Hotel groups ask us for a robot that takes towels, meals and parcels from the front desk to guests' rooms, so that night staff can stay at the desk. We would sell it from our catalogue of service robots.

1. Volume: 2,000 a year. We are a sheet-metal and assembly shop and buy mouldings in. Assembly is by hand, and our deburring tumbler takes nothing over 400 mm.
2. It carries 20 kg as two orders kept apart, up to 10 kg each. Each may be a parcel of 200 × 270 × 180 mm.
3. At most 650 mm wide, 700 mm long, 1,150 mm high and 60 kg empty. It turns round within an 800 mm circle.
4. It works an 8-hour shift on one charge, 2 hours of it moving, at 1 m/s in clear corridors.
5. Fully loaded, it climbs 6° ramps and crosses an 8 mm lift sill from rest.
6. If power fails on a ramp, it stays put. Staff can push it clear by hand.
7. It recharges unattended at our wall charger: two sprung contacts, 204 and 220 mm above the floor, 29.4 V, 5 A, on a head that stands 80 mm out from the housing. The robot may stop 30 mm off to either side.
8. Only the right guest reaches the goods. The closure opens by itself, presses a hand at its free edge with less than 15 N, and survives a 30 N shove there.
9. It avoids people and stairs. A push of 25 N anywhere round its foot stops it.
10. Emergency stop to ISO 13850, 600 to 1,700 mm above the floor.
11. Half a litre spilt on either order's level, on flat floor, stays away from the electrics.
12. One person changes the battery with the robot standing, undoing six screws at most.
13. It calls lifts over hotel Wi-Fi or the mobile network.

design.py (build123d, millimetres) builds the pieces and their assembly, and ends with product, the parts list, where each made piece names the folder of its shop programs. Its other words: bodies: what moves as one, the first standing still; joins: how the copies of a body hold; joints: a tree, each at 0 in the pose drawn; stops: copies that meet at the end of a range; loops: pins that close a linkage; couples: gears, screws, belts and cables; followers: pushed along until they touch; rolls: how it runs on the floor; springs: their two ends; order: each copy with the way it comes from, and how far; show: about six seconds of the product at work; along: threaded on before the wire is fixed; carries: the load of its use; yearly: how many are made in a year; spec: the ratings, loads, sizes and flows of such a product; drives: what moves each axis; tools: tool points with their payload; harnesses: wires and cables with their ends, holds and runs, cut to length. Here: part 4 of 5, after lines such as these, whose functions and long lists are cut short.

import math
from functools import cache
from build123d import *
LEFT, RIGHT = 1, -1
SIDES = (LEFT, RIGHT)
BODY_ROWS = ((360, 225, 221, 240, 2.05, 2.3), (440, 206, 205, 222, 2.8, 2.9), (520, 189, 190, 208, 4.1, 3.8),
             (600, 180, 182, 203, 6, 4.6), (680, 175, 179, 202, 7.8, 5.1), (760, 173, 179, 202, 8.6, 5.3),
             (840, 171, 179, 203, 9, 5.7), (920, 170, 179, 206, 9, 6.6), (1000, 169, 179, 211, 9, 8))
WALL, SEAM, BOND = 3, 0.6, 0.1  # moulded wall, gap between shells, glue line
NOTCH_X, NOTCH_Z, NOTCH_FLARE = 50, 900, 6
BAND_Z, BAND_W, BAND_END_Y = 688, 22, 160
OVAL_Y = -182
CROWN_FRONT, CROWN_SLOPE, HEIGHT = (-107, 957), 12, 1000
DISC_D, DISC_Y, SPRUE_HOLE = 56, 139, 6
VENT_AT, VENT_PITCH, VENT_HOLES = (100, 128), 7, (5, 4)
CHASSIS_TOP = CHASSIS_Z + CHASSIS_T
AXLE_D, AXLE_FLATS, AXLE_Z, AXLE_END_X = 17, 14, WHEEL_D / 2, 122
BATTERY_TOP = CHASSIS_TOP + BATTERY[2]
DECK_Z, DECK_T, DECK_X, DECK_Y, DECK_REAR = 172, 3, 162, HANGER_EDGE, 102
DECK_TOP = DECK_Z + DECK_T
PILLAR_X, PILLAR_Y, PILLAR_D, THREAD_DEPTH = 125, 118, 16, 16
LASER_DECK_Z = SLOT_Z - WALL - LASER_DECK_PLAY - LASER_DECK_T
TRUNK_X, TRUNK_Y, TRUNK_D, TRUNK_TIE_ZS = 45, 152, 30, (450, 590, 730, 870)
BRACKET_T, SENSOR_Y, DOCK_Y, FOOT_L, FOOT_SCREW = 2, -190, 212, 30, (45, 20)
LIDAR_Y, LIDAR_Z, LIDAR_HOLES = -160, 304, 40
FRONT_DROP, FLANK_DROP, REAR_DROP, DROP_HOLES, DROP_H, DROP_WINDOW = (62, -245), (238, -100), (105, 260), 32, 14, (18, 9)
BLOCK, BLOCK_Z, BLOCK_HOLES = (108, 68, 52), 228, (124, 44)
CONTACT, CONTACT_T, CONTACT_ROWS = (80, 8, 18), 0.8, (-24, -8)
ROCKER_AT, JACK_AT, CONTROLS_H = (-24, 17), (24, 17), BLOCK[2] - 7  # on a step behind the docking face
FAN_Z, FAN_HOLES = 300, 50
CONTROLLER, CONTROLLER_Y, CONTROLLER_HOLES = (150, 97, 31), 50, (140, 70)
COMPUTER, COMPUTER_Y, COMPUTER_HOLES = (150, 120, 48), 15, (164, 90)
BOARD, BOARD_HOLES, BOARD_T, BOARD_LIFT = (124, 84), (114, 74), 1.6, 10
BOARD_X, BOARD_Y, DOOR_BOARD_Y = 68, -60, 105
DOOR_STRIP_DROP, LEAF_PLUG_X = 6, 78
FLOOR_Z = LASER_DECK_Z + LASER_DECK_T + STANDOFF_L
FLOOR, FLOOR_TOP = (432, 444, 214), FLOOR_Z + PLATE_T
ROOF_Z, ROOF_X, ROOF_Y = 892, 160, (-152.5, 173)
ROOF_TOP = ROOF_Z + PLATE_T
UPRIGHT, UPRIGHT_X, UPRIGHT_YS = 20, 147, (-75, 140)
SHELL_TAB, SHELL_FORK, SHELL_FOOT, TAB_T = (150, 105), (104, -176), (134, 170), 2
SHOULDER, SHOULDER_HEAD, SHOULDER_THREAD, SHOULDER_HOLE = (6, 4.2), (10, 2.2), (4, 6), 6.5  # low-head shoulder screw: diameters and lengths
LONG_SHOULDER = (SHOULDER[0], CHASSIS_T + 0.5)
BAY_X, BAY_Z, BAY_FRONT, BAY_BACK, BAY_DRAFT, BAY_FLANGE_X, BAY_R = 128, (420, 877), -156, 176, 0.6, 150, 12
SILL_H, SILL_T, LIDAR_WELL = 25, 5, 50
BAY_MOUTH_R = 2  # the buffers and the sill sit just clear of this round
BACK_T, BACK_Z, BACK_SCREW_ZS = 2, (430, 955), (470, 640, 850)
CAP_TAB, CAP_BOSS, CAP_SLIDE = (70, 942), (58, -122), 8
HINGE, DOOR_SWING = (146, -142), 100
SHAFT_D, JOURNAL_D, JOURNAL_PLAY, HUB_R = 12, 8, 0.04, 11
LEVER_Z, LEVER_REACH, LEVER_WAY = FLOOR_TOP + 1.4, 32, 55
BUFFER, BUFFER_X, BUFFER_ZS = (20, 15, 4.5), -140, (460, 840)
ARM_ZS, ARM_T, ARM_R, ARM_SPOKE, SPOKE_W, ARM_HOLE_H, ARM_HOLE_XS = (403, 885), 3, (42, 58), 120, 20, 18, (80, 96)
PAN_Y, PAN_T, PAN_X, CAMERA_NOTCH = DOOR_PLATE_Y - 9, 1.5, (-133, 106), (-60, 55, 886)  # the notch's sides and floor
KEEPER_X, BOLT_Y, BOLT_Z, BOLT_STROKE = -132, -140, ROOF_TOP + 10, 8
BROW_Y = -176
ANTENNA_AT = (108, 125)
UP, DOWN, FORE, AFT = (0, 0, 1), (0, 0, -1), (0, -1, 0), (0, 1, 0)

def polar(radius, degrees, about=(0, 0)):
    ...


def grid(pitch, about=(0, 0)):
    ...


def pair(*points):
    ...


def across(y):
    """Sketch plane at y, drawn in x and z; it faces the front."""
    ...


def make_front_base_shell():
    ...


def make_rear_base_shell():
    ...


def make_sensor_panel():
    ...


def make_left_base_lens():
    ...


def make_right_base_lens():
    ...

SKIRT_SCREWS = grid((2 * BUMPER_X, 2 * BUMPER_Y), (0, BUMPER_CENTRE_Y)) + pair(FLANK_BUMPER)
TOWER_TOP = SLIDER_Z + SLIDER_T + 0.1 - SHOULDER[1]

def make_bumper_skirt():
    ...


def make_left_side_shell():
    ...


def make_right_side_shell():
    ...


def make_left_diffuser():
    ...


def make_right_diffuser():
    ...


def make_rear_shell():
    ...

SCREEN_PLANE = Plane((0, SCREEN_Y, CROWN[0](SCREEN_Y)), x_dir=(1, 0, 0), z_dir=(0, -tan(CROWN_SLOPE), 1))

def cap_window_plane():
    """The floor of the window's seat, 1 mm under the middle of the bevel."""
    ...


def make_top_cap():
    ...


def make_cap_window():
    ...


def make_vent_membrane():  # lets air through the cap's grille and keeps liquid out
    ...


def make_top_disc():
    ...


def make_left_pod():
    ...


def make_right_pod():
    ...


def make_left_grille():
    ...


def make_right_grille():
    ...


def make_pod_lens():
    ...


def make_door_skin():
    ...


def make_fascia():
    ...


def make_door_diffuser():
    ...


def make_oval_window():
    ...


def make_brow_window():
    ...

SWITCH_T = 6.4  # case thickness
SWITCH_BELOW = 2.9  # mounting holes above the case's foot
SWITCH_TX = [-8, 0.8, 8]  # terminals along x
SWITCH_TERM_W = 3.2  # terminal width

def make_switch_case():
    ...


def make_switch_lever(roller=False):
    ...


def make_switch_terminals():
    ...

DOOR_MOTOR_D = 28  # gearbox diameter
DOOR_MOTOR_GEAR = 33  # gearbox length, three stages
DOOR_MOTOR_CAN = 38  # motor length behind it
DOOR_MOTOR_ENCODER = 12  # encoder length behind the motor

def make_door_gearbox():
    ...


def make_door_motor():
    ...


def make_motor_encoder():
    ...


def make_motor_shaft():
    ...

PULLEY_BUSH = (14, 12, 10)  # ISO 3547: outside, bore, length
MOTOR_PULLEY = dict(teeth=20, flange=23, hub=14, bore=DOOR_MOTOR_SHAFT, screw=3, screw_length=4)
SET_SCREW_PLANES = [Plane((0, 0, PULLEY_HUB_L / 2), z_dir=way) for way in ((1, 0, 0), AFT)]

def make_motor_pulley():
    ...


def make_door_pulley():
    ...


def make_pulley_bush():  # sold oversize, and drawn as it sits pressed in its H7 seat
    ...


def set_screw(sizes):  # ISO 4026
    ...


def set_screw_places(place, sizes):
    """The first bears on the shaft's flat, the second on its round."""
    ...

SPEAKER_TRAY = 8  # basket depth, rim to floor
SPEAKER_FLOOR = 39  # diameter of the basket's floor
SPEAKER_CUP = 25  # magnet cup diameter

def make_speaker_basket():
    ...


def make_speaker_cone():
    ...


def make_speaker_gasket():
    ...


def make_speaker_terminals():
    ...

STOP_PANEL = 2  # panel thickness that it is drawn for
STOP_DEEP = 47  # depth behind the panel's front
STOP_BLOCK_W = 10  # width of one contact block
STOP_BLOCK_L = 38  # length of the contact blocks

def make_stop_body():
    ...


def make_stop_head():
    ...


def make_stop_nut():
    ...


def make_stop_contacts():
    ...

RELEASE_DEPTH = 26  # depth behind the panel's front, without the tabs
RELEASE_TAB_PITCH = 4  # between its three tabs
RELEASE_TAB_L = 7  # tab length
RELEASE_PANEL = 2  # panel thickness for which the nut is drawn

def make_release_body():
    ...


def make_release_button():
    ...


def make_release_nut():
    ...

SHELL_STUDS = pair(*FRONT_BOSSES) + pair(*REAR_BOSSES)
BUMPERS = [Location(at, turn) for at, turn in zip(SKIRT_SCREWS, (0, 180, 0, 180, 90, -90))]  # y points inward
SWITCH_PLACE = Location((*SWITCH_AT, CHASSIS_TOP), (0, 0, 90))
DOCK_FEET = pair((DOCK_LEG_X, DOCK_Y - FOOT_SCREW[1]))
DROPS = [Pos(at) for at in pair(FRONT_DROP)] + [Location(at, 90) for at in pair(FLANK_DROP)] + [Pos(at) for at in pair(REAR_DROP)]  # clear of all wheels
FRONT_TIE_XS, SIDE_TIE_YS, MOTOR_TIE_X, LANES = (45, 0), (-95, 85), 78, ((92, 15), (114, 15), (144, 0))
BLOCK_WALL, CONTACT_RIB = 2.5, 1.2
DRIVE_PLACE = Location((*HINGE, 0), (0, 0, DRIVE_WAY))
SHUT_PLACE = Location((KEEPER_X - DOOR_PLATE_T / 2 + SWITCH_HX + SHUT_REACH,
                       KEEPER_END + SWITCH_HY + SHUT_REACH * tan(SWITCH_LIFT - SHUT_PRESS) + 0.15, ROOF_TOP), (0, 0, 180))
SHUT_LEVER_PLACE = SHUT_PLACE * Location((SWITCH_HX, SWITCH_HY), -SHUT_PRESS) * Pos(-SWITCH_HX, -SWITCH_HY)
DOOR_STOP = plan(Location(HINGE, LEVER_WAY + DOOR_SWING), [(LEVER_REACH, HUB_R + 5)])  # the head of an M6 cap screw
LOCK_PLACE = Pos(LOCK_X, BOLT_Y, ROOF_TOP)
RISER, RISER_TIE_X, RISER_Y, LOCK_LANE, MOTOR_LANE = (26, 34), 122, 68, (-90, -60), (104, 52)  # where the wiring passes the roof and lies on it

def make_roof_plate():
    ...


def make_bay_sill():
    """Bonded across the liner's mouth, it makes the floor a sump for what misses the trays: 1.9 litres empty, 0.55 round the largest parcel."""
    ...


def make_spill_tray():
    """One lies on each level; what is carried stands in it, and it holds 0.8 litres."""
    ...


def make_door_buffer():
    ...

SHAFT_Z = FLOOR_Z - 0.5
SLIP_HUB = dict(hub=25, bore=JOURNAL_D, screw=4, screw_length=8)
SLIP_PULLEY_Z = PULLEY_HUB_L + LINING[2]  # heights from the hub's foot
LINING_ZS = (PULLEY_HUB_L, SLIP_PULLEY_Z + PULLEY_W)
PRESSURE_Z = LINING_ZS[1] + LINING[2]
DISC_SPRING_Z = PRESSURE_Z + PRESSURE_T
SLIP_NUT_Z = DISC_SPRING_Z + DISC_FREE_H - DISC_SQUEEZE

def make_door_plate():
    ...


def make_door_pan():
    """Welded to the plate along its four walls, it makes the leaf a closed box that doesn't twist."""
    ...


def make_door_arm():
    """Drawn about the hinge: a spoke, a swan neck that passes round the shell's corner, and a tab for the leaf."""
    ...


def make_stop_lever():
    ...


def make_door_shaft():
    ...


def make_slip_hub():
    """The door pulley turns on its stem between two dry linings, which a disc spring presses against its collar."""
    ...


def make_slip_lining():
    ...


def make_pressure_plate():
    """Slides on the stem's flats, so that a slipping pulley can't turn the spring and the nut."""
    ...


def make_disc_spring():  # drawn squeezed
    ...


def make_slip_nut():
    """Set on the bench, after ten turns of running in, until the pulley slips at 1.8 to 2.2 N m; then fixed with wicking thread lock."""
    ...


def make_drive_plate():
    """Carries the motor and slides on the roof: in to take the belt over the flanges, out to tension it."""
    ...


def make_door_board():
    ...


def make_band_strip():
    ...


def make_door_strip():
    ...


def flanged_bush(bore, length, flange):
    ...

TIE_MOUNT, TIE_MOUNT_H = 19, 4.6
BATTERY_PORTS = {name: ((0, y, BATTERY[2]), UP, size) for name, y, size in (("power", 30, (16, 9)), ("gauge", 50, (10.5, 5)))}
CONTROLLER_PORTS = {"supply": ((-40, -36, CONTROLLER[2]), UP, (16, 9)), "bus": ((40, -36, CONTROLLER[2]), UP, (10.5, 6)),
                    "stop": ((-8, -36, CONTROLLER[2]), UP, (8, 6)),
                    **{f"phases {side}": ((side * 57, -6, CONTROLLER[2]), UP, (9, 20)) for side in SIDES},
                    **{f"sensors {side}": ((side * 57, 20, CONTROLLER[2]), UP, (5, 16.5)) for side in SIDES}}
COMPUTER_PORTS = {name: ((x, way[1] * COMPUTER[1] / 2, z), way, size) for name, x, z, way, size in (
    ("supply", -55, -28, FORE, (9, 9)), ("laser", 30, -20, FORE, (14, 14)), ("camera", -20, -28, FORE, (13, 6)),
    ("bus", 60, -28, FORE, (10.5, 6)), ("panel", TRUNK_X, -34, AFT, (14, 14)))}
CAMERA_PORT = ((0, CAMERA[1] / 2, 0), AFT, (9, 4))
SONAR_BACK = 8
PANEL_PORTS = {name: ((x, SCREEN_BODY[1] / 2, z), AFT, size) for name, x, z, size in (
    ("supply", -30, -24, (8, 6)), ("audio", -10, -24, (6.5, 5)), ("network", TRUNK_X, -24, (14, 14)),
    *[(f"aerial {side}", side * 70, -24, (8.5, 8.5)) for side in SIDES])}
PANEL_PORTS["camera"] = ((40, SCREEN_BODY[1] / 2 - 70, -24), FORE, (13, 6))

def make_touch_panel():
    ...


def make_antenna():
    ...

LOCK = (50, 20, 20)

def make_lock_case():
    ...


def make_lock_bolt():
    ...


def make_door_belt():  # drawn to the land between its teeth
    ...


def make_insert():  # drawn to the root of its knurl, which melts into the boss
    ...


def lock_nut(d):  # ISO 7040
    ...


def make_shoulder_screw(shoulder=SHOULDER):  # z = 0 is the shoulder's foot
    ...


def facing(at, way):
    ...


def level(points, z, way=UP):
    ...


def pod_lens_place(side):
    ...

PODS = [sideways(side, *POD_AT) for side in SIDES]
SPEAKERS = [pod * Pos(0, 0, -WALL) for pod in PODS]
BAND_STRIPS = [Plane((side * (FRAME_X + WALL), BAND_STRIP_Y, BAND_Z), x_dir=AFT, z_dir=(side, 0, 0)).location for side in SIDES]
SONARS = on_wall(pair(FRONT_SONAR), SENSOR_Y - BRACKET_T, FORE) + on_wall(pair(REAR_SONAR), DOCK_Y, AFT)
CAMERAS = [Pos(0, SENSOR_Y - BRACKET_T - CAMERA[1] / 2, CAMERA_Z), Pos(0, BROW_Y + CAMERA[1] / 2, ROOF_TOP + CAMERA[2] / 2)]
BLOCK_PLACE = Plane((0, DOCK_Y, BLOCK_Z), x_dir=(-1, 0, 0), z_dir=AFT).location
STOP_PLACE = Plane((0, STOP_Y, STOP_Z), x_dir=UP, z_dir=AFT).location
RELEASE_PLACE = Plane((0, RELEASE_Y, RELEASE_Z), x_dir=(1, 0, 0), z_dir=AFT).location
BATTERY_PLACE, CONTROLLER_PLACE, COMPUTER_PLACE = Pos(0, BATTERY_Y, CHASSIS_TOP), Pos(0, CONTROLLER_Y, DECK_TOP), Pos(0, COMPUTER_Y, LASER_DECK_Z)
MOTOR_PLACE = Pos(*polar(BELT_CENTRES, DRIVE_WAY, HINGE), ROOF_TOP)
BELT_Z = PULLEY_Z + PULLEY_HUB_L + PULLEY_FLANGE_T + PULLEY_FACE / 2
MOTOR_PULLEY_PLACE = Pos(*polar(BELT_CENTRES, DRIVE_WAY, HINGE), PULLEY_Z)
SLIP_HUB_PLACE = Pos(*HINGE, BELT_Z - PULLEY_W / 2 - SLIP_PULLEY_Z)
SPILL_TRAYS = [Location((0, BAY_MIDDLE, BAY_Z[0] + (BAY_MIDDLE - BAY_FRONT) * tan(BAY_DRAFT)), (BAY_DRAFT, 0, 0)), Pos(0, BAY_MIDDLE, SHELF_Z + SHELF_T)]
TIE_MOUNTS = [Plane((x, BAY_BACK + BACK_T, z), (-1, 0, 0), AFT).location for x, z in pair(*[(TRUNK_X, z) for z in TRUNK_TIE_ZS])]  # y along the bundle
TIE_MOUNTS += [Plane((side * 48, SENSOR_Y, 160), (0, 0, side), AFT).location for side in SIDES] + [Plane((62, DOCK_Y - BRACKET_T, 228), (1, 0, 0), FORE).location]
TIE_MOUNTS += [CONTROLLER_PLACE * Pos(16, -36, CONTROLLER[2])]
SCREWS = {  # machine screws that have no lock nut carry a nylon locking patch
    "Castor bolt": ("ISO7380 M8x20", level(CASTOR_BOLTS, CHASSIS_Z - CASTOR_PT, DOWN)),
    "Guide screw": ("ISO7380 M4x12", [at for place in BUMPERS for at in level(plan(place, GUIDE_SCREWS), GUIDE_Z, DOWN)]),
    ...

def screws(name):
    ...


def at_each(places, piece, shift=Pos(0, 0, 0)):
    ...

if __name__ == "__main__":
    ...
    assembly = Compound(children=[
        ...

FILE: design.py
        across(BAY_FRONT + BAY_MOUTH_R + SILL_T).location * Pos(0, BAY_Z[0] + BOND) * make_bay_sill(),  # Bay sill-1
        *at_each(SPILL_TRAYS, make_spill_tray()),  # Spill tray
        *at_each([across(BAY_FRONT).location * Pos(BUFFER_X, z) for z in BUFFER_ZS], make_door_buffer()),  # Door buffer
        *at_each(level([HINGE], FLOOR_TOP) + level([HINGE], ROOF_Z, DOWN), flanged_bush(JOURNAL_D, 5.5, 15)),  # Hinge bush
        Pos(*HINGE, SHAFT_Z) * make_door_shaft(),  # Door shaft-1
        *at_each([Pos(*HINGE, z) for z in ARM_ZS], make_door_arm()),  # Door arm
        Location((*HINGE, LEVER_Z), (0, 0, LEVER_WAY)) * make_stop_lever(),  # Stop lever-1
        *at_each(level(DOOR_STOP, FLOOR_Z, DOWN), lock_nut(6)),  # Door stop nut
        Location() * make_door_plate(),  # Door plate-1
        Location() * make_door_pan(),  # Door pan-1
        across(PAN_Y).location * Pos(0, BAND_Z - DOOR_STRIP_DROP) * make_door_strip(),  # Door strip-1
        Location() * make_door_skin(),  # Door skin-1
        Location() * make_fascia(),  # Fascia-1
        Location() * make_door_diffuser(),  # Door diffuser-1
        across(OVAL_Y).location * Pos(0, BAND_Z) * make_oval_window(),  # Oval window-1
        Pos(0, 0, ROOF_Z) * make_roof_plate(),  # Roof plate-1
        across(BROW_Y).location * Pos(0, NOTCH_Z) * make_brow_window(),  # Brow window-1
        DRIVE_PLACE * Pos(0, 0, ROOF_TOP) * make_drive_plate(),  # Drive plate-1
        MOTOR_PLACE * make_door_gearbox(),  # Door gearbox-1
        MOTOR_PLACE * make_door_motor(),  # Door motor-1
        MOTOR_PLACE * make_motor_encoder(),  # Motor encoder-1
        MOTOR_PLACE * make_motor_shaft(),  # Motor shaft-1
        MOTOR_PULLEY_PLACE * make_motor_pulley(),  # Motor pulley-1
        *at_each(set_screw_places(MOTOR_PULLEY_PLACE, MOTOR_PULLEY), set_screw(MOTOR_PULLEY)),  # Motor set screw
        SLIP_HUB_PLACE * make_slip_hub(),  # Slip hub-1
        *at_each(set_screw_places(SLIP_HUB_PLACE, SLIP_HUB), set_screw(SLIP_HUB)),  # Door set screw
        *at_each([SLIP_HUB_PLACE * Pos(0, 0, z) for z in LINING_ZS], make_slip_lining()),  # Slip lining
        SLIP_HUB_PLACE * Pos(0, 0, SLIP_PULLEY_Z) * make_door_pulley(),  # Door pulley-1
        Pos(*HINGE, BELT_Z - PULLEY_BUSH[2] / 2) * make_pulley_bush(),  # Pulley bush-1
        SLIP_HUB_PLACE * Pos(0, 0, PRESSURE_Z) * make_pressure_plate(),  # Pressure plate-1
        SLIP_HUB_PLACE * Pos(0, 0, DISC_SPRING_Z) * make_disc_spring(),  # Disc spring-1
        SLIP_HUB_PLACE * Pos(0, 0, SLIP_NUT_Z) * make_slip_nut(),  # Slip nut-1
        DRIVE_PLACE * Pos(0, 0, BELT_Z) * make_door_belt(),  # Door belt-1
        SHUT_PLACE * make_switch_case(),  # Door switch-1
        SHUT_PLACE * make_switch_terminals(),  # Door switch terminals-1
        SHUT_LEVER_PLACE * make_switch_lever(),  # Door switch lever-1
        LOCK_PLACE * make_lock_case(),  # Lock case-1
        LOCK_PLACE * facing((0, 0, BOLT_Z - ROOF_TOP), (1, 0, 0)) * make_lock_bolt(),  # Lock bolt-1
        Pos(0, DOOR_BOARD_Y, ROOF_Z + BOARD_LIFT) * make_door_board(),  # Door board-1
        *at_each([Pos(x, y, ROOF_TOP) for x, y in pair(ANTENNA_AT)], make_antenna()),  # Antenna
        Location() * make_front_base_shell(),  # Front base shell-1
        Location() * make_sensor_panel(),  # Sensor panel-1
        Location() * make_left_base_lens(),  # Left base lens-1
        Location() * make_right_base_lens(),  # Right base lens-1
        Location() * make_rear_base_shell(),  # Rear base shell-1
        Location() * make_bumper_skirt(),  # Bumper skirt-1
        *at_each(level(SHELL_STUDS, CHASSIS_TOP, DOWN), make_insert()),  # Shell insert
        *at_each(level(SHELL_STUDS, CHASSIS_TOP, DOWN), make_shoulder_screw(LONG_SHOULDER)),  # Shell stud
        *at_each(level(SKIRT_SCREWS, TOWER_TOP), make_insert()),  # Skirt insert
        Location() * make_left_side_shell(),  # Left side shell-1
        Location() * make_right_side_shell(),  # Right side shell-1
        *at_each(BAND_STRIPS, make_band_strip()),  # Band strip
        Location() * make_left_diffuser(),  # Left diffuser-1
        Location() * make_right_diffuser(),  # Right diffuser-1
        PODS[0] * make_left_pod(),  # Left pod-1
        PODS[1] * make_right_pod(),  # Right pod-1
        *at_each(PODS, make_left_grille()),  # Left grille
        *at_each(PODS, make_right_grille()),  # Right grille
        *at_each([pod_lens_place(side) for side in SIDES], make_pod_lens()),  # Pod lens
        *at_each(SPEAKERS, make_speaker_basket()),  # Speaker
        *at_each(SPEAKERS, make_speaker_cone()),  # Speaker cone
        *at_each(SPEAKERS, make_speaker_gasket()),  # Speaker gasket
        *at_each(SPEAKERS, make_speaker_terminals()),  # Speaker terminals
        Location() * make_top_cap(),  # Top cap-1
        *at_each(level(pair(CAP_BOSS), ROOF_TOP, DOWN), make_insert()),  # Cap insert
        Pos(*VENT_AT, HEIGHT - WALL - BOND / 2) * make_vent_membrane(),  # Vent membrane-1
        *at_each(level(pair(CAP_BOSS), ROOF_TOP, DOWN), make_shoulder_screw()),  # Cap front screw
        cap_window_plane().location * make_cap_window(),  # Cap window-1
        SCREEN_PLANE.location * make_touch_panel(),  # Touch panel-1
        Pos(0, DISC_Y, HEIGHT - 1) * make_top_disc(),  # Top disc-1
        Location() * make_rear_shell(),  # Rear shell-1
        STOP_PLACE * make_stop_body(),  # Stop body-1
        STOP_PLACE * make_stop_head(),  # Stop head-1
        STOP_PLACE * Pos(0, 0, STOP_PANEL - WALL) * make_stop_nut(),  # Stop nut-1
        STOP_PLACE * make_stop_contacts(),  # Stop contacts-1
        RELEASE_PLACE * make_release_body(),  # Release switch-1
        RELEASE_PLACE * make_release_button(),  # Release button-1
        RELEASE_PLACE * Pos(0, 0, RELEASE_PANEL - WALL) * make_release_nut(),  # Release nut-1
        *screws("Castor bolt"),  # Castor bolt
        *screws("Guide screw"),  # Guide screw
        *screws("Switch screw"),  # Switch screw
        *screws("Clamp screw"),  # Clamp screw
        *screws("Bush screw"),  # Bush screw
        *screws("Post foot screw"),  # Post foot screw
        *screws("Post head screw"),  # Post head screw
        *screws("Strap screw"),  # Strap screw
        *screws("Pillar foot screw"),  # Pillar foot screw
        *screws("Pillar head screw"),  # Pillar head screw
        *screws("Controller screw"),  # Controller screw
        *screws("Base board screw"),  # Base board screw
        *screws("Drop sensor screw"),  # Drop sensor screw
        *screws("Bracket screw"),  # Bracket screw
        *screws("Laser screw"),  # Laser screw
        *screws("Base camera screw"),  # Base camera screw
        *screws("Block screw"),  # Block screw
        *screws("Fan screw"),  # Fan screw
        *screws("Computer screw"),  # Computer screw
        *screws("Standoff foot screw"),  # Standoff foot screw
        *screws("Standoff head screw"),  # Standoff head screw
        *screws("Upright foot screw"),  # Upright foot screw
        *screws("Upright head screw"),  # Upright head screw
        *screws("Angle screw"),  # Angle screw
        *screws("Back panel screw"),  # Back panel screw
        *screws("Liner screw"),  # Liner screw
        *screws("Arm screw"),  # Arm screw
        *screws("Door stop screw"),  # Door stop screw
        *screws("Skin screw"),  # Skin screw
        *screws("Brow camera screw"),  # Brow camera screw
        *screws("Door switch screw"),  # Door switch screw
        *screws("Drive plate screw"),  # Drive plate screw
        *screws("Motor screw"),  # Motor screw
        *screws("Lock screw"),  # Lock screw
        *screws("Door board screw"),  # Door board screw
        *screws("Base shell screw"),  # Base shell screw
        *screws("Seam bracket screw"),  # Seam bracket screw
        *at_each(level(SKIRT_SCREWS, TOWER_TOP), make_shoulder_screw()),  # Skirt screw
        *screws("Pod screw"),  # Pod screw
        *screws("Band screw"),  # Band screw
        *at_each(level(pair(SHELL_FORK), FLOOR_TOP), make_shoulder_screw()),  # Fork screw
        *screws("Shell foot screw"),  # Shell foot screw
        *at_each(level(pair(SHELL_TAB), ROOF_TOP), make_shoulder_screw()),  # Side tab screw
        *screws("Cap screw"),  # Cap screw
        *screws("Rear shell screw"),  # Rear shell screw
    ])


# ======== Wiring ========
# Rail     source                                    volts  amps       feeds
# BATT     battery, 30 A fuses in it and on board    25.9   18         the drive relay and AUX; the frame floats, bled through 1 megohm
# DRIVE    drive relay, precharged from SAFE by a    25.9   14, 36     wheel controller: three phases, Hall sensors and encoder
#          FET, through a 140 mA PTC and 33 ohm             for peaks  of each hub motor, through the hollow axle
# BRAKE    brake relay; or SAFE, through a diode,    25.9   0.5        lifts both wheel brakes, through the hollow axles
#          while the release button is held
# DOCK     contact bars                              29.4   5          the battery, through the charge relay, blocking diodes and a 7 A fuse
# JACK     charge socket                             29.4   2          a flat battery, through a blocking diode and the same fuse
# AUX      5 A fuse                                  25.9   4          power switch
# +24V     power switch                              25.9   4          converters, brake relay and stop button
# +24VC    2 A fuse                                  25.9   1.3        computer
# SAFE     first stop contact, 1.5 A fuse            25.9   0.7        door motor's bridge, bolt, precharge, coils of drive and brake relay, release button
# +12VA    converter on the power board, 3 A fuse    12     2.1        the trunk: +12VP, the head's +12V, the door board's 5 V
# +12VP    1.5 A fuse on the door board              12     1          touch panel
# +12V     resettable fuses: 1.1 A on the power      12     0.6, 0.5   laser, fan and base lights; head lights and the range
#          board, 0.75 A on the door board                             sensor's regulator
# +5V      converters on the power and door boards,  5      0.5 each   controllers, sonars, drop sensors, door encoder, amplifier
#          each behind a 0.75 A resettable fuse
# The cameras take 5 V from their USB hosts. Bumper switches, drop sensors, sonars and the pack's gauge (volts, current, charge, temperature)
# go to the motion board; CAN joins it to the computer, the wheel controller and the door board, which reads the door motor's encoder,
# the shut switch and the bolt's switch. Each flank's bumper switch lies in series with the rear one of its side: one loop opens at a
# knock from the side, both at one from behind. The two rear drop sensors have open collectors and share an input.
# Stop, without any program: the second contact opens the wheel controller's stop input, and it brakes into the battery (0.6 s from
# 1.2 m/s, 1.2 s down a ramp). The first cuts SAFE: door motor, bolt and brake release at once; a capacitor holds both relays for 1.5 s more, then DRIVE goes and
# the brakes close. They also close with the power off or the battery flat: 2 x 6 N m hold 145 N, and a 7 degree ramp pulls with 86 N.
# The motion board precharges for 1 s at most. DRIVE_SENSE shows that it is done, a short, or a welded relay; after either fault it
# won't lift the brakes. Should the FET fail, the PTC holds the 5 W resistor under 4 W.
# The base camera sees the floor from 0.45 m ahead and finds stairs at speed; the drop sensors back it up at edges and in docking.
# A shift: 8 h at 64 W for the electronics, lights and converters, and 2.5 h of travel at 43 W more for the wheels, brakes and relays,
# which drop at rest. That is 620 Wh of the 660 Wh that 85% of the pack gives.
SONAR_PINS, DROP_PINS, LIGHT_PINS, BUS_PINS, SUPPLY_PINS = "+5V GND RS485A RS485B", "+5V GND DROP_{}", "+12V LIGHT", "CANH CANL GND", "+12V GND"
PANEL_PINS, COMPUTER_PINS, BRAKE_PINS, RUN_PINS, RELEASE_PINS = "+12VP GND", "+24VC GND", "LIFT GND", "RUN_A RUN_B", "SAFE RELEASE"
COVER_PINS = f"STOP_IN SAFE {RUN_PINS} {RELEASE_PINS}"
LINK_PINS = "+12V +5V GND DRIVE_ON CHARGE_ON PRECHARGE_ON DOCK_SENSE STOP_SENSE CANH CANL BUMP3 BUMP4 DROP_4 DRIVE_SENSE"
TRUNK_PINS, LEAF_PINS, SIDE_PINS = "SAFE +12VA CANH GND GND CANL", "+12V LIGHT GND SDA SCL", f"{LIGHT_PINS} {LIGHT_PINS} SPK_P SPK_N"
PHASE_PINS, FEEDBACK_PINS = "U V W", "VCC GND HALL_U HALL_V HALL_W ENC_A ENC_B"
DOOR_MOTOR_PINS, LOCK_PINS, SHUT_PINS = "MOTOR_A MOTOR_B +5V GND DOOR_A DOOR_B", "SAFE BOLT THROWN GND", "HOME GND"

SOCKETS = {  # the nets on each board's connectors, from pin 1 on
    "Power board": {"J1": "GND BATT", "J2": "GND DRIVE", "J3": "DOCK GND GND JACK - AUX +24V", "J4": f"{SUPPLY_PINS} FRAME", "J5": COMPUTER_PINS,
                    "J6": SUPPLY_PINS, "J7": LINK_PINS, "J8": f"{TRUNK_PINS} {COVER_PINS}", "J9": f"BUMP3 GND BUMP4 GND {DROP_PINS.format(4)}",
                    "J10": RUN_PINS, "J11": BRAKE_PINS, "J12": BRAKE_PINS},
    "Motion board": {"J1": LINK_PINS, "J2": BUS_PINS, "J3": BUS_PINS, "J4": f"{DROP_PINS.format(1)} {LIGHT_PINS}",
                     "J5": f"{DROP_PINS.format(2)} {LIGHT_PINS}", "J6": f"{DROP_PINS} {DROP_PINS}".format(5, 5),
                     "J7": f"BUMP1 GND BUMP2 GND {DROP_PINS.format(3)}", **{f"J{k}": SONAR_PINS for k in range(8, 13)}},
    "Door board": {"J1": TRUNK_PINS, "J2": f"{PANEL_PINS} AUDIO_P AUDIO_N", "J3": f"{LOCK_PINS} {SHUT_PINS}", "J4": f"{DOOR_MOTOR_PINS} -",
                   "J5": SIDE_PINS, "J6": SIDE_PINS, "J7": LEAF_PINS},  # sockets with unlike pins differ in series or pin count
    "Band strip": {"J1": LIGHT_PINS}, "Short strip": {"J1": LIGHT_PINS}, "Door strip": {"J1": LEAF_PINS},
}
COLOURS = {"GND": "black", "BATT": "red", "DRIVE": "red", "DOCK": "red", "JACK": "red", "AUX": "brown", "+24V": "orange", "SAFE": "orange", "+12V": "yellow",
           "+24VC": "orange", "+12VA": "yellow", "+12VP": "yellow", "+5V": "red", "VCC": "red", "CANH": "white", "CANL": "blue", "U": "yellow", "V": "green", "W": "blue", "FRAME": "green"}
SIGNAL_COLOURS = ("white", "green", "blue", "grey", "violet", "brown", "pink")
PORT, STARBOARD = (LEFT, 0, 0), (RIGHT, 0, 0)
HANDS = ((1, "left", LEFT), (2, "right", RIGHT))
ONE_BUS = "one addressed bus: any of its plugs fits any of its sockets"


def plug(board, reference, **more):
    return {"board": board, "ref": reference, **more}, SOCKETS[board[:-2]][reference]


def end(on, by, nets, at, out, row=PORT, place=Location(), **more):
    """A wire end on a bought unit, from the unit's own coordinates."""
    def way(v):
        return (place * Pos(v)).position - place.position
    return {"on": on, "by": by, "at": (place * Pos(at)).position, "out": way(out), "row": way(row), **more}, nets


def tie(on, at, along):
    return {"tie": on, "at": at, "along": along}


def tape(on, at, along):
    return {"by": "tape", "on": on, "at": at, "along": along}


def covered(cover, *via):
    return {"via": list(via), "cover": cover}


def harness(name, after, ends, holds, runs, *groups, cables=()):
    """Each group (from, to, size, amps) joins every pin of its second end to the next free pin of that net on its first."""
    free = {key: nets.split() for key, (_, nets) in ends.items()}
    wires = []
    for source, target, size, amps in groups:
        for pin, net in enumerate(ends[target][1].split()):
            if net in free[source]:
                first = free[source].index(net)
                free[source][first] = None
                colour = COLOURS.get(net, SIGNAL_COLOURS[first % len(SIGNAL_COLOURS)])
                wires.append([net, f"{source}.{first + 1}", f"{target}.{pin + 1}", f"{size} {colour}", amps.get(net, 0.02) if isinstance(amps, dict) else amps])
    return {"name": name, "after": after, "ends": {key: each for key, (each, _) in ends.items()}, "holds": holds, "runs": runs, "wires": wires, "cables": list(cables)}


def jumper(name, after, a, b, size, amps, *way, holds=None, cover="twisted"):
    return harness(name, after, {"a": a, "b": b}, holds or {}, [covered(cover, "a", *way, "b")], ("a", "b", size, amps))


def ready_made(name, after, a, b, kind, d, *way, holds=None):
    return harness(name, after, {"a": a, "b": b}, holds or {}, [["a", *way, "b"]], cables=[{"kind": kind, "d": d, "from": "a", "to": "b"}])


def controller(port, by, nets, row=PORT, **more):
    return end("Wheel controller-1", by, nets, *CONTROLLER_PORTS[port][:2], row, CONTROLLER_PLACE, **more)


def computer(port, by, nets=""):
    return end("Computer-1", by, nets, *COMPUTER_PORTS[port][:2], place=COMPUTER_PLACE)


def panel(port, by, nets=""):
    return end("Touch panel-1", by, nets, *PANEL_PORTS[port][:2], place=SCREEN_PLANE.location)


def sonar(k):
    return end(f"Sonar-{k}", "lead", SONAR_PINS, (0, 0, -SONAR_BACK), DOWN, place=SONARS[k - 1], pitch=1.1)


def drop_sensor(k):
    return end(f"Drop sensor-{k}", "lead", DROP_PINS.format(min(k, 5)), (0, 0, CHASSIS_TOP + DROP_H), UP, place=DROPS[k - 1], pitch=1.1)


def switch_end(on, nets, place):
    return end(on, "solder", nets, (0, -SWITCH_BELOW - 4, (SWITCH_T + SWITCH_TERM_W) / 2), UP, place=place, pitch=SWITCH_TX[2] - SWITCH_TX[0])


def mount_tie(k, d, shift=0):
    plane = Plane(TIE_MOUNTS[k - 1]).offset(TIE_MOUNT_H + d / 2)
    return tie(f"Tie mount-{k}", plane.origin + plane.x_dir * shift, plane.y_dir)


def trunk_ties(first, d):
    return {f"back{k + 1}": mount_tie(first + k, d) for k in range(len(TRUNK_TIE_ZS))}


UP_THE_BACK = ("back1", 141, "back2", 141, "back3", 141, "back4")


def lane_tie(side, k, d, shift=0):
    return tie("Deck-1", (side * LANES[k][0] + shift, LANES[k][1], DECK_TOP + d / 2), AFT)


def riser_tie(side, shift, d):
    return tie("Roof plate-1", (side * RISER_TIE_X + shift, RISER_Y + shift, ROOF_TOP + d / 2), (side, 0, 0))


def motor_lead(k, hand, side):
    """Phases, brake wires and a screened sensor cable leave the hollow axle together."""
    spots = [polar(3, 70 * n - 70) for n in range(3)] + [polar(1.1, 51 * n, (-2.4, 0)) for n in range(7)] + [polar(3.6, angle) for angle in (125, 235)]
    pins = {str(n): (side * AXLE_END_X, y, AXLE_Z + z) for n, (y, z) in enumerate(spots, 1)}
    ends = {"motor": end(f"Hub axle-{k}", "lead", f"{PHASE_PINS} {FEEDBACK_PINS.lower()} {BRAKE_PINS}", (side * AXLE_END_X, 0, AXLE_Z), (-side, 0, 0), AFT, pins=pins),
            "phases": controller(f"phases {side}", "MR60", PHASE_PINS, AFT, keyed=f"label {hand}"),
            "sensors": controller(f"sensors {side}", "JST PH 7", FEEDBACK_PINS, AFT, keyed=f"label {hand}"),
            "brake": plug("Power board-1", f"J{10 + k}", keyed="blue housing; either brake fits either socket")}
    holds = {"deck": tie("Deck-1", (side * MOTOR_TIE_X, DECK_REAR + 3.8, DECK_Z + DECK_T / 2), (-side, 0, 0.5)),
             "case": tape("Wheel controller-1", (side * 16, CONTROLLER_Y + 43, DECK_TOP + CONTROLLER[2] + 1.3), FORE)}
    runs = [covered("braid", "motor", 190, (side * 88, 35, 88), (side * 98, 85, 130), "deck"),
            ["deck", 165, (side * 50, 80, 250), "phases"], ["deck", 175, (side * 22, 108, 215), (side * 36, 88, 255), "sensors"],
            covered("braid", "deck", 90, (side * 32, 112, 200), "case", (150, 140)[k - 1], (side * 4 - 22, 15, 216), "brake")]
    cores = [[net, str(n + 3), str(n), COLOURS.get(net, SIGNAL_COLOURS[n - 1]), 0.05] for n, net in enumerate(FEEDBACK_PINS.split(), 1)]
    return harness(f"{hand} motor", "Upper pillar-1", ends, holds, runs, ("motor", "phases", "AWG16 silicone", 10), ("motor", "brake", "AWG26 flex", 0.25),
                   cables=[{"kind": "7x0.08 screened flex cable", "d": 4.4, "from": "motor", "to": "sensors", "cores": cores}])


def front_sensors(k, hand, side):
    x = FRONT_TIE_XS[k - 1]
    ends = {"board": plug("Motion board-1", f"J{3 + k}", keyed=f"label {hand}"), "light": plug(f"Short strip-{k}", "J1"), "drop": drop_sensor(k)}
    holds = {"edge": tie("Deck-1", (x, 2.5 - DECK_Y, DECK_TOP + 1.8), STARBOARD), "bracket": mount_tie(8 + k, 3.6)}
    runs = [covered("braid", "board", 90, (x + 30, -115, 212), "edge", (105, 90)[k - 1], (side * 20, -156, 168), "bracket"),
            ["bracket", 70, (side * 85, -168, 168), "light"], ["bracket", 110, (side * 74, -190, 140), (side * 68, -230, 140), "drop"]]
    return harness(f"{hand} front sensors", "Bracket screw-1", ends, holds, runs, *[("board", key, "AWG26", 0.05) for key in ("drop", "light")])


def sonar_lead(name, k, *way, holds=None):
    """Each sonar has a plug of its own, 9.8 wide, which passes the 16 mm hole and the nut."""
    return jumper(name, "Bracket screw-1", plug("Motion board-1", f"J{8 + k}", keyed=ONE_BUS), sonar(k),
                  "AWG26", 0.05, *way, holds=holds)


def front_sonar(k, hand, side):
    return sonar_lead(f"{hand} front sonar", k, 170, ((80, -25)[k - 1], -135, 268))


def rear_sonar(k, hand, side):
    shift = side * 1.4
    holds = {"lane": lane_tie(LEFT, 0, 2.4, shift), "deck": tape("Deck-1", (LANES[0][0] + shift, DECK_REAR - 20, DECK_TOP + 1.2), AFT), "bracket": mount_tie(11, 2.4, shift)}
    last = (90, (62, 190, 280)) if side == LEFT else (180, (40, 196, 265), (-52, 190, 280))
    return sonar_lead(f"{hand} rear sonar", k + 2, 75, (88 + side * 5, -12, 208), "lane", 68, "deck", 160, (86 + side * 3, 110, 186), (75 + side * 3, 180, 190),
                      "bracket", *last, holds=holds)


def rear_drop_wires():
    face, beam = DOCK_Y - BRACKET_T - 1.4, BATTERY_TOP + 15
    ends = {"board": plug("Motion board-1", "J6"), "left": drop_sensor(5), "right": drop_sensor(6)}
    holds = {"lane": lane_tie(LEFT, 1, 3.6), "deck": tape("Deck-1", (106, DECK_REAR - 20, DECK_TOP + 1.8), AFT),
             **{f"{hand} beam": tape("Dock bracket-1", (side * 70, face, beam), STARBOARD) for _, hand, side in HANDS},
             **{f"{hand} foot": tape("Chassis-1", (side * 91, DOCK_Y + 22, CHASSIS_TOP + 1.4), (side, 0.6, 0)) for _, hand, side in HANDS}}
    runs = [covered("braid", "board", 75, (112, -12, 208), "lane", 69, "deck", 155, (108, 130, 184), (104, 190, 183), "left beam", 141, "right beam"),
            *[covered("braid", f"{hand} beam", 110, (side * 92, 202, 165), (side * 84, 214, 128), f"{hand} foot", 90, (side * 122, 248, 122), (side * 114, 257, 140), hand)
              for _, hand, side in HANDS]]
    return harness("rear drop sensors", "Bracket screw-1", ends, holds, runs, *[("board", hand, "AWG26", 0.05) for _, hand, _ in HANDS])


def bumper_wires(k, hand, side):
    ends, holds = {"board": plug(*(("Motion board-1", "J7"), ("Power board-1", "J9"))[k - 1]), "drop": drop_sensor(k + 2)}, {"lane": lane_tie(side, 2, 3)}
    for key, n, nets in (("front", 2 * k - 1, f"BUMP{2 * k - 1} GND"), ("rear", 2 * k, f"BUMP{2 * k} SERIES"), ("flank", 4 + k, "SERIES GND")):
        ends[key] = switch_end(f"Switch terminals-{n}", nets, BUMPERS[n - 1] * SWITCH_PLACE)
    for key, y in zip(("front", "rear"), SIDE_TIE_YS):
        holds[f"{key} tie"] = tie("Deck-1", (side * (DECK_X - 2.5), y, DECK_TOP + 1.5), AFT if y > 0 else FORE)
    runs = [covered("braid", "board", 85, (side * 145, -68, 206), "front tie", (105, 95)[k - 1], (side * 180, -125, 150), "front"),
            covered("braid", "board", 95, (side * 136, -40, 204), "lane", 89, "rear tie", (120, 135)[k - 1], (side * 175, 135, 155), "rear"),
            covered("braid", "rear tie", 95, (side * 176, 112, 150), "flank"),
            covered("braid", "front tie", 130, (side * 180, -122, 168), (side * 228, -108, 145), "drop")]
    return harness(f"{hand} bumper", "Upper pillar-1", ends, holds, runs, *[("board", key, "AWG24", 0.01) for key in ("front", "rear", "flank")],
                   ("rear", "flank", "AWG24", 0.01), ("board", "drop", "AWG26", 0.05))


def side_lights(k, hand, side):
    """Soldered and plugged to the pod while the side shell is on the bench."""
    hung = {"after": f"Band strip-{k}"}
    ends = {"board": plug("Door board-1", f"J{4 + k}", keyed=f"label {hand}", **hung), "band": plug(f"Band strip-{k}", "J1", **hung), "pod": plug(f"Short strip-{k + 2}", "J1"),
            "speaker": end(f"Speaker terminals-{k}", "solder", "SPK_P SPK_N", (0, -(SPEAKER_FLOOR + SPEAKER_CUP) / 4, -SPEAKER_TRAY - 1.3), DOWN,
                           place=SPEAKERS[k - 1], pitch=5)}
    runs = [["board", 90, (side * 85, 80, 922), "riser"], covered("braid", "board", 150, (side * 85, 55, 918), (side * 140, 12, 902), "pod"),
            covered("braid", "riser", 130, (side * 142, 62, 880), (side * 142, 35, 835), "speaker"),
            covered("braid", "riser", 254, (side * 142, 68, 880), (side * 138, 34, 730), "band")]
    return harness(f"{hand} side", f"Speaker-{k}", ends, {"riser": riser_tie(side, -1.6, 2.6) | hung}, runs,
                   *[("board", key, "AWG26", 0.3) for key in ("band", "pod", "speaker")])


def aerial(k, hand, side):
    return ready_made(f"{hand} aerial", "Touch panel-1", end(f"Antenna-{k}", "lead", "", (side * ANTENNA_AT[0], ANTENNA_AT[1], ROOF_TOP + 30), UP),
                      panel(f"aerial {side}", "SMA"), "coax RG178", 1.8, 110)


def battery_wires():
    """The pack is plugged last, and a hand reaches its plugs from either side once the rear base shell is off."""
    last = {"place": BATTERY_PLACE, "after": "Strap screw-3"}
    ends = {"power": plug("Power board-1", "J1"), "motion": plug("Motion board-1", "J8", keyed=ONE_BUS),
            "pack": end("Battery-1", "XT60", "GND BATT", *BATTERY_PORTS["power"][:2], **last), "gauge": end("Battery-1", "JST PH 4", SONAR_PINS, *BATTERY_PORTS["gauge"][:2], **last)}
    holds = {"case": tape("Wheel controller-1", (0, CONTROLLER_Y + 22, DECK_TOP + CONTROLLER[2] + 5), FORE), "mount": mount_tie(12, 10)}
    runs = [covered("braid", "pack", 110, (0, 120, 220), "case", 63, "mount", 170, (10, -35, 240), (-22, -80, 250), "power"),
            covered("braid", "gauge", 140, (0, 135, 228), "case"), covered("twisted", "mount", 130, (16, -50, 232), "motion")]
    return harness("battery", "Upper pillar-1", ends, holds, runs, ("pack", "power", "AWG12 silicone", 18), ("motion", "gauge", "AWG26", 0.02))


def dock_wires():
    tab = (CONTACT[0] - CONTACT_T) / 2, sum(CONTACT_ROWS) / 2, BLOCK[2] + CONTACT_RIB - CONTACT[2] + 7
    ends = {"board": plug("Power board-1", "J3"), "fan plug": plug("Power board-1", "J4"),
            "bars": end("Contact bar-1", "spade 6.3", "GND DOCK", tab, DOWN, AFT, BLOCK_PLACE, pitch=CONTACT_ROWS[1] - CONTACT_ROWS[0]),
            "socket": end("Charge socket-1", "solder", "JACK GND", (*JACK_AT, CONTROLS_H - 14), DOWN, place=BLOCK_PLACE, pitch=6),
            "switch": end("Power switch-1", "spade 4.8", "AUX +24V", (*ROCKER_AT, CONTROLS_H - 15), DOWN, AFT, BLOCK_PLACE, pitch=7),
            "frame": end("Bracket screw-4", "ring M4", "FRAME", (*DOCK_FEET[1], CHASSIS_TOP + BRACKET_T), FORE, UP),
            "fan": end("Fan-1", "lead", SUPPLY_PINS, (22, FAN_Z - BLOCK_Z, 0), DOWN, place=BLOCK_PLACE, pitch=1.2)}
    holds = {"lane": lane_tie(RIGHT, 0, 8), "deck": tape("Deck-1", (-LANES[0][0], DECK_REAR - 30, DECK_TOP + 4), AFT),
             "fork": {"at": (-30, 160, 222), "along": (0.4, 1, 0.2)}}
    runs = [["board", 140, (-102, -50, 228), "lane"], ["fan plug", 85, (-104, -20, 204), "lane"], covered("braid", "lane", 58, "deck", 130, (-85, 105, 192), "fork"),
            *[["fork", length, key] for key, length in (("bars", 90), ("socket", 96), ("switch", 100), ("fan", 105))], ["deck", 160, (-104, 128, 172), (-120, 150, 125), "frame"]]
    return harness("dock", "Bracket screw-1", ends, holds, runs, ("board", "bars", "AWG18", 5), ("board", "socket", "AWG18", 2),
                   ("board", "switch", "AWG18", 4), ("fan plug", "fan", "AWG26", 0.14), ("fan plug", "frame", "AWG22", 0.01))


COVER_PAIR_AT = (-96, BAY_BACK + BACK_T + 6, 660)


def trunk():
    ends = {"power": plug("Power board-1", "J8"), "door": plug("Door board-1", "J1"),
            "cover": end("Back panel-1", "Micro-Fit 2x3", COVER_PINS, COVER_PAIR_AT, DOWN, mates="rear cover.plug")}
    holds = {"lane": lane_tie(RIGHT, 1, 7.2), "pillar": tie("Upper pillar-4", (-PILLAR_X + PILLAR_D / 2 + 3.7, PILLAR_Y, 270), UP),
             "panel": tape("Back panel-1", (COVER_PAIR_AT[0], BAY_BACK + BACK_T + 2.7, COVER_PAIR_AT[2] - 75), UP)} | trunk_ties(5, 7.2)
    runs = [covered("braid", "power", 95, (-111, -10, 222), "lane", 175, (-115, 95, 186), "pillar", 240, (-TRUNK_X, TRUNK_Y, LASER_DECK_Z), (-TRUNK_X, TRUNK_Y, FLOOR_TOP),
                    (-TRUNK_X, 180, 420), *UP_THE_BACK, 140, (-42, 162, 950), "door"),
            covered("braid", "back1", 150, (-68, 187, 520), "panel", 68, "cover")]
    return harness("trunk", "Antenna-1", ends, holds, runs, ("power", "door", "AWG22", {"SAFE": 0.7, "+12VA": 2.1, "GND": 1.4}),
                   ("power", "cover", "AWG22", {"STOP_IN": 0.7, "SAFE": 0.7, "RELEASE": 0.5}))


def rear_cover_wires():
    """Wired on the bench. Its service loop lets the shell stand 250 mm off while the plug pair is parted."""
    ends = {"plug": end("Back panel-1", "Micro-Fit 2x3", COVER_PINS, COVER_PAIR_AT, UP, mates="trunk.cover", after="@back"),
            "release": end("Release switch-1", "solder", RELEASE_PINS, (0, 0, 1 - RELEASE_DEPTH - RELEASE_TAB_L), DOWN, place=RELEASE_PLACE, pitch=2 * RELEASE_TAB_PITCH)}
    for key, side, nets in (("stop in", RIGHT, "STOP_IN RUN_A"), ("stop out", LEFT, "SAFE RUN_B")):
        ends[key] = end("Stop contacts-1", "ferrule", nets, (0, side * STOP_BLOCK_L / 2, 8 - STOP_DEEP), (0, side, 0), place=STOP_PLACE, pitch=STOP_BLOCK_W)
    holds = {key: tape("Rear shell-1", (x, BODY_ROWS[row][3] - WALL - d / 2, BODY_ROWS[row][0]), way)
             for key, x, row, d, way in (("low", 0, 4, 5, UP), ("fork", 4, 5, 5.4, PORT), ("high", 28, 6, 4, UP))}
    runs = [covered("braid", "plug", 322, (-92, 188, 790), (-56, 195, 845), (-24, 191, 805), "fork", 105, (26, 195, 738), "low"),
            ["low", 96, (-38, 196, 640), "stop in"], ["low", 96, (38, 196, 640), "stop out"],
            covered("braid", "release", 135, (16, 158, 925), (22, 182, 905), "high", 95, "fork")]
    return harness("rear cover", "Stop contacts-1", ends, holds, runs, ("plug", "stop in", "AWG22", {"STOP_IN": 0.7}), ("plug", "stop out", "AWG22", {"SAFE": 0.7}),
                   ("plug", "release", "AWG22", 0.5))


def door_drive_wires():
    outlet = 0, DOOR_MOTOR_D / 2, -DOOR_MOTOR_GEAR - DOOR_MOTOR_CAN - DOOR_MOTOR_ENCODER / 2
    return jumper("door drive", "Antenna-1", plug("Door board-1", "J4"),
                  end("Motor encoder-1", "lead", DOOR_MOTOR_PINS, outlet, AFT, UP, MOTOR_PLACE, pitch=1.3), "AWG26", {"MOTOR_A": 0.35, "MOTOR_B": 0.35},
                  90, (60, 56, 925), "roof", 165, (138, 57, 897), (142, 52, 875), (144, 20, 824),
                  holds={"roof": tie("Roof plate-1", (*MOTOR_LANE, ROOF_TOP + 1.9), PORT)}, cover="braid")


def lock_wires():
    ends = {"board": plug("Door board-1", "J3"), "shut": switch_end("Door switch terminals-1", SHUT_PINS, SHUT_PLACE),
            "lock": end("Lock case-1", "lead", LOCK_PINS, (LOCK[0] / 2 + 5, LOCK[1] / 2, LOCK[2] / 2), AFT, place=LOCK_PLACE, pitch=1.5)}
    runs = [covered("braid", "board", 160, (-66, 40, 920), "roof"), ["roof", 75, "lock"], ["roof", 75, (-115, -95, 916), "shut"]]
    return harness("bolt", "Antenna-1", ends, {"roof": tie("Roof plate-1", (*LOCK_LANE, ROOF_TOP + 1.9), FORE)}, runs,
                   ("board", "lock", "AWG26", {"SAFE": 0.22, "BOLT": 0.22}), ("board", "shut", "AWG26", 0.01))


def leaf_wires():
    """Down the leaf, round the lower swan neck and up beside the hinge shaft, where a free length takes up the door's swing."""
    face, neck, top, hung = PAN_Y - 1.6, sum(ARM_R) / 2, ARM_ZS[0] + ARM_T + 1.6, {"after": "Antenna-1"}
    holds = {"plate1": tape("Door pan-1", (LEAF_PLUG_X, face, 610), DOWN), "plate2": tape("Door pan-1", (100, face, 480), DOWN),
             "neck": tie("Door arm-1", (*polar(neck, 158, HINGE), top), (*polar(1, 68), 0)),
             "shaft": tie("Door shaft-1", (*polar(SHAFT_D / 2 + 1.6, 70, HINGE), 450), UP),
             "upright": tie("Upright-1", (UPRIGHT_X - 6, UPRIGHT_YS[0] - UPRIGHT / 2 - 1.6, 700), UP) | hung, "riser": riser_tie(LEFT, 1.6, 3) | hung}
    return jumper("door leaf", "Door strip-1", plug("Door strip-1", "J1"), plug("Door board-1", "J7", **hung), "AWG28 flex", 0.1,
                  58, "plate1", 135, (100, face, 530), "plate2", 128, (105, face - 1, 416), (106, -160, top - 0.5), "neck", 105, (124, -108, top), (143, -128, 415), "shaft",
                  265, "upright", 310, (134, -72, 760), (136, 10, 795), (136, 55, 850), (146, 69, 888), "riser", 110, (85, 90, 925), holds=holds, cover="braid")


LASER_BACK = (LIDAR_Y + 25, LIDAR_Z + 10)
harnesses = [
    jumper("drive supply", "Upper pillar-1", plug("Power board-1", "J2", keyed="socket, not pins"), controller("supply", "XT60", "GND DRIVE", STARBOARD, keyed="black housing"),
           "AWG12 silicone", 14, 110, (-40, -15, 250), cover="ties"),
    jumper("board link", "Upper pillar-1", plug("Power board-1", "J7"), plug("Motion board-1", "J1"),
           "AWG26", {"+12V": 0.1, "+5V": 0.25, "GND": 0.35}, 80, (4, -52, 220), cover="ties"),
    jumper("wheel stop", "Upper pillar-1", plug("Power board-1", "J10", keyed="yellow housing"), controller("stop", "JST XH 2", RUN_PINS, keyed="yellow housing"),
           "AWG24", 0.01, 90, (-12, -4, 232)),
    jumper("wheel bus", "Upper pillar-1", plug("Motion board-1", "J2"), controller("bus", "JST XH 3", BUS_PINS), "AWG24", 0.05, 80, (40, -10, 228)),
    jumper("computer bus", "Pillar head screw-1", plug("Motion board-1", "J3"), computer("bus", "JST XH 3", BUS_PINS), "AWG24", 0.05, 140),
    jumper("computer supply", "Pillar head screw-1", plug("Power board-1", "J5"), computer("supply", "barrel", COMPUTER_PINS), "AWG22", 1.3, 140),
    jumper("laser supply", "Bracket screw-1", plug("Power board-1", "J6"), end("Laser scanner-1", "lead", SUPPLY_PINS, (-10, *LASER_BACK), AFT, pitch=1.5), "AWG24", 0.35, 150),
    ready_made("laser data", "Pillar head screw-1", end("Laser scanner-1", "lead", "", (12, *LASER_BACK), AFT), computer("laser", "RJ45"), "Cat5e", 3.6, 75),
    ready_made("base camera", "Pillar head screw-1", end("Depth camera-1", "USB-C", "", *CAMERA_PORT[:2], place=CAMERAS[0]), computer("camera", "USB-A"), "USB cable", 3.5, 135),
    rear_drop_wires(), battery_wires(), dock_wires(), trunk(), rear_cover_wires(), door_drive_wires(), lock_wires(), leaf_wires(),
    ready_made("network", "Antenna-1", computer("panel", "RJ45"), panel("network", "RJ45"), "Cat5e", 4, 190, (TRUNK_X, TRUNK_Y - 4, LASER_DECK_Z),
               (TRUNK_X, TRUNK_Y + 3, FLOOR_TOP), (TRUNK_X, 180, 420), *UP_THE_BACK, 200, (TRUNK_X, 155, 960), holds=trunk_ties(1, 4.2)),
    harness("touch panel", "Touch panel-1",
            {"board": plug("Door board-1", "J2"), "supply": panel("supply", "JST XH 2", PANEL_PINS), "audio": panel("audio", "JST PH 2", "AUDIO_P AUDIO_N")}, {},
            [covered("twisted", "board", 100, (-32, 88, 952), "supply"), covered("twisted", "board", 100, (-8, 88, 952), "audio")],
            ("board", "supply", "AWG22", 1), ("board", "audio", "AWG26", 0.01)),
    ready_made("brow camera", "Touch panel-1", end("Depth camera-2", "USB-C", "", *CAMERA_PORT[:2], place=CAMERAS[1]), panel("camera", "USB-A"), "USB cable", 3.5, 105),
    *[each(*hand) for each in (motor_lead, front_sensors, front_sonar, rear_sonar, bumper_wires, side_lights, aerial) for hand in HANDS],
]


# ======== Product ========
def copies(name, count, first=1):
    return [f"{name}-{k}" for k in range(first, first + count)]


def put(names, way, travel):
    return {"put": [names] if isinstance(names, str) else names, "from": list(way), "travel": travel}


def drive_in(name, count=None, first=1):
    """One step for each direction from which these screws come."""
    size, places = SCREWS[name]
    ways = {}
    for k in range(first, first + (count or len(places))):
        ways.setdefault(tuple(round(v, 3) + 0 for v in Plane(places[k - 1]).z_dir), []).append(f"{name}-{k}")
    return [put(names, way, float(size.split("x")[1]) + 3) for way, names in ways.items()]


def fit_hub(name, screw_name):
    return [put(name, UP, 30), *[put(f"{screw_name}-{k}", plane.z_dir, 10) for k, plane in enumerate(SET_SCREW_PLANES, 1)]]


def group(name, first, *steps):
    return {"group": name, "steps": [{"put": [first]}, *steps]}


WHITE, BLACK, SMOKED, CYAN = "#e9e8e4 plastic", "#141416 plastic", "#0c0e14 plastic", "#35e6ee plastic"
HUB_FIXED = {"Hub axle": ("steel", "steel", 130), "Hub stator": ("electrical steel", "dark grey steel", 1050), "Hub winding": ("copper", "copper", 480),
             "Hub encoder": ("FR4", "green", 15), "Hub brake": ("steel", "blackened steel", 290)}
HUB_TURNING = {"Hub rotor": ("aluminium", "black paint", 520), "Hub magnets": ("neodymium", "nickel", 200), "Hub cover": ("aluminium", "black paint", 190),
               "Hub tyre": ("TPU", "black rubber", 400), "Hub inner bearing": ("steel", "steel", 65), "Hub outer bearing": ("steel", "steel", 45),
               "Hub lining": ("phenolic laminate", "brown", 16), "Hub flux ring": ("steel", "steel", 300)}
MADE = {  # material, finish: pieces
    ("mild steel S235", "black paint"): ["Chassis", "Post hanger"],
    ("mild steel S235", "zinc steel"): ["Deck", "Axle clamp", "Drive plate", "Seam bracket"],
    ("structural steel S355", "zinc steel"): ["Door arm", "Door shaft", "Stop lever"],
    ("steel DC01", "zinc steel"): ["Battery strap", "Dock bracket", "Back panel"],
    ("steel DC01", "black paint"): ["Sensor bracket"],
    ("steel DC01", "dark grey steel"): ["Pressure plate"],
    ("free-cutting steel 11SMnPb30", "dark grey steel"): ["Slip hub"],
    ("phenolic laminate", "brown plastic"): ["Slip lining"],
    ("aluminium 6061-T6", "aluminium"): ["Carrier", "Lower pillar", "Upper pillar", "Floor plate", "Roof plate"],
    ("hardened shaft steel", "steel"): ["Post"],
    ("aluminium 6061-T6", "black paint"): ["Laser deck"],
    ("aluminium 6063-T6", "aluminium"): ["Upright", "Bay angle"],
    ("aluminium 5052-H32", "light grey paint"): ["Door plate", "Door pan", "Shelf"],
    ("spring steel", "steel"): ["Wheel spring", "Bumper spring"],
    ("brass C260", "nickel"): ["Contact bar"],
    ("rubber NR", "black rubber"): ["Stop washer"],
    ("foam", "dark grey foam"): ["Battery pad", "Door buffer"],
    ("acetal (POM)", "white plastic"): ["Bumper guide", "Spring cap"],
    ("PA6", "black plastic"): ["Bumper slider"],
    ("PP", "grey plastic"): ["Spill tray"],
    ("ABS", WHITE): ["Front base shell", "Rear base shell", "Left side shell", "Right side shell", "Rear shell", "Door skin", "Fascia", "Left pod", "Right pod"],
    ("ABS", "light grey plastic"): ["Liner", "Bay sill"],
    ("ABS", BLACK): ["Left grille", "Right grille"],
    ("PP", BLACK): ["Bumper skirt"],
    ("ABS V0", BLACK): ["Contact block"],
    ("PC-ABS", "#3c3c40 plastic"): ["Top cap"],
    ("PC", SMOKED): ["Sensor panel"],
    ("PC", CYAN): ["Left base lens", "Right base lens", "Left diffuser", "Right diffuser", "Door diffuser"],
    ("acrylic", CYAN): ["Pod lens"],
    ("acrylic", SMOKED): ["Oval window", "Brow window", "Top disc", "Cap window"],
    ("FR4", "green"): ["Power board", "Motion board", "Door board"],
    ("FR4", "white"): ["Band strip", "Short strip", "Door strip"],
}


def unit(name, material, finish, grams, *threads, **more):
    return {"bought": name, "material": material, "finish": finish, "grams": grams, **({"threads": list(threads)} if threads else {}), **more}


def thread(d, start, end, male=False, pitch=None):
    return {"male": male, "d": d, "pitch": pitch or {3: 0.5, 4: 0.7, 6: 1}[d], "from": list(start), "to": list(end)}


def hub_threads(sizes):
    return [thread(sizes["screw"], plane.offset(sizes["bore"] / 2).origin, plane.offset(sizes["hub"] / 2).origin) for plane in SET_SCREW_PLANES]


HUB_MOTOR = "hub motor wheel 6.5 inch, brushless, 24 V 160 W, 8 N m, Hall sensors, 1400-line encoder and spring-applied brake 6 N m, 24 V 6 W"
CASTOR = "swivel castor, top plate 77 x 67, 75 x 25 polyurethane, short trail of 24, 75 kg"
MICROSWITCH = "subminiature microswitch with lever, 20 x 10, 5 A, solder"
ROLLER_SWITCH = "subminiature microswitch with lever, roller, 20 x 10, 5 A, solder"
PUSH_BUTTON = "panel push button 16 mm, momentary, flush, 3 A"
STOP_BUTTON = "emergency stop button 22 mm, 40 mm head, twist release, 2 NC"
GEAR_MOTOR = "planetary gear motor 28 mm, 24 V, 139:1, 43 rpm, 0.85 N m, encoder"
SMALL_PULLEY, LARGE_PULLEY = "timing pulley HTD 3M, 20 teeth, 9 mm belt, bore 6", "timing pulley HTD 3M, 30 teeth, 9 mm belt, steel, no hub, bore 14 H7"
SOLENOID = "solenoid bolt 24 V 5 W, stroke 8, spring return, with a switch that reports the thrown bolt"
LOUDSPEAKER = "small loudspeaker 50 x 16, 8 ohm, 1 W"
SONAR = "ultrasonic range sensor M16 x 1 with nut, 5 V, RS485"
SOCKET = "circular panel socket GX16, 2 poles, 7 A"
BOUGHT = {
    **{name: unit(HUB_MOTOR, *data) for name, data in (HUB_FIXED | HUB_TURNING).items()},
    "Castor plate": unit(CASTOR, "zinc steel", "zinc steel", 153),
    "Castor fork": unit(CASTOR, "zinc steel", "zinc steel", 194),
    "Castor wheel": unit(CASTOR, "rubber", "black rubber", 87),
    "Carrier bush": unit("linear ball bush 12 x 21 x 57, long, oval flange, sealed, 657 N (LMH12LUU)", "bearing steel", "steel", 108),
    "Post circlip": unit("shaft circlip DIN 471 12 x 1, groove 11.5 x 1.1", "spring steel", "blackened spring steel", 0.5, flexible=True),
    "Hinge bush": unit("flanged plain bush 8 x 10 x 5.5, flange 15, plastic", "PA6", "dark grey plastic", 0.4),
    "Battery": unit("lithium-ion battery pack 25.9 V 30 Ah (42 cells 21700), 40 A, with protection board, 30 A fuse, thermistor and RS485 gauge", "ABS", "#27529c plastic", 4500),
    "Bumper switch": unit(ROLLER_SWITCH, "PBT", "black plastic", 1.3),
    "Switch terminals": unit(ROLLER_SWITCH, "brass", "silver", 0.28),
    "Switch lever": unit(ROLLER_SWITCH, "stainless steel 301", "stainless steel", 0.3),
    "Door switch": unit(MICROSWITCH, "PBT", "black plastic", 1.3),
    "Door switch terminals": unit(MICROSWITCH, "brass", "silver", 0.28),
    "Door switch lever": unit(MICROSWITCH, "stainless steel 301", "stainless steel", 0.15),
    **dict.fromkeys(("Fork screw", "Side tab screw", "Cap front screw", "Skirt screw"),
                    unit("low-head shoulder screw 6 x 4.2, M4 x 6", "steel", "zinc steel", 2.7, thread(4, (0, 0, 0), (0, 0, -SHOULDER_THREAD[1]), True))),
    "Shell stud": unit("low-head shoulder screw 6 x 6.5, M4 x 6", "steel", "zinc steel", 3.2, thread(4, (0, 0, 0), (0, 0, -SHOULDER_THREAD[1]), True)),
    "Door stop nut": {"bought": "ISO7040 M6"},
    "Sheet nut": {"bought": "CLINCH M4"},
    "Castor nut": {"bought": "ISO7040 M8"},
    **dict.fromkeys(("Cap insert", "Shell insert", "Skirt insert"), {"bought": "INSERT M4x8"}),
    "Pillar stud": {"bought": "ROD M6x30"},
    "Board standoff": {"bought": "STANDOFF M3x10"},
    "Shell standoff": {"bought": "STANDOFF M4x12"},
    "Wheel controller": unit("two-channel brushless servo driver 24 V, 2 x 15 A, 30 A peak, CANopen, with a quick-stop input", "aluminium", "black paint", 430),
    "Computer": unit("fanless box computer 24 V (9 to 36) 25 W with inertial unit and CAN", "aluminium", "dark grey paint", 1100,
                     *[thread(4, (x, y, 0), (x, y, -5)) for x, y in grid(COMPUTER_HOLES)]),
    "Laser scanner": unit("scanning laser range finder 270 degrees, 10 m, 12 V 4 W, Ethernet", "PC", "black plastic", 130,
                          *[thread(3, (x, y, 0), (x, y, 6)) for x, y in grid((LIDAR_HOLES, LIDAR_HOLES))]),
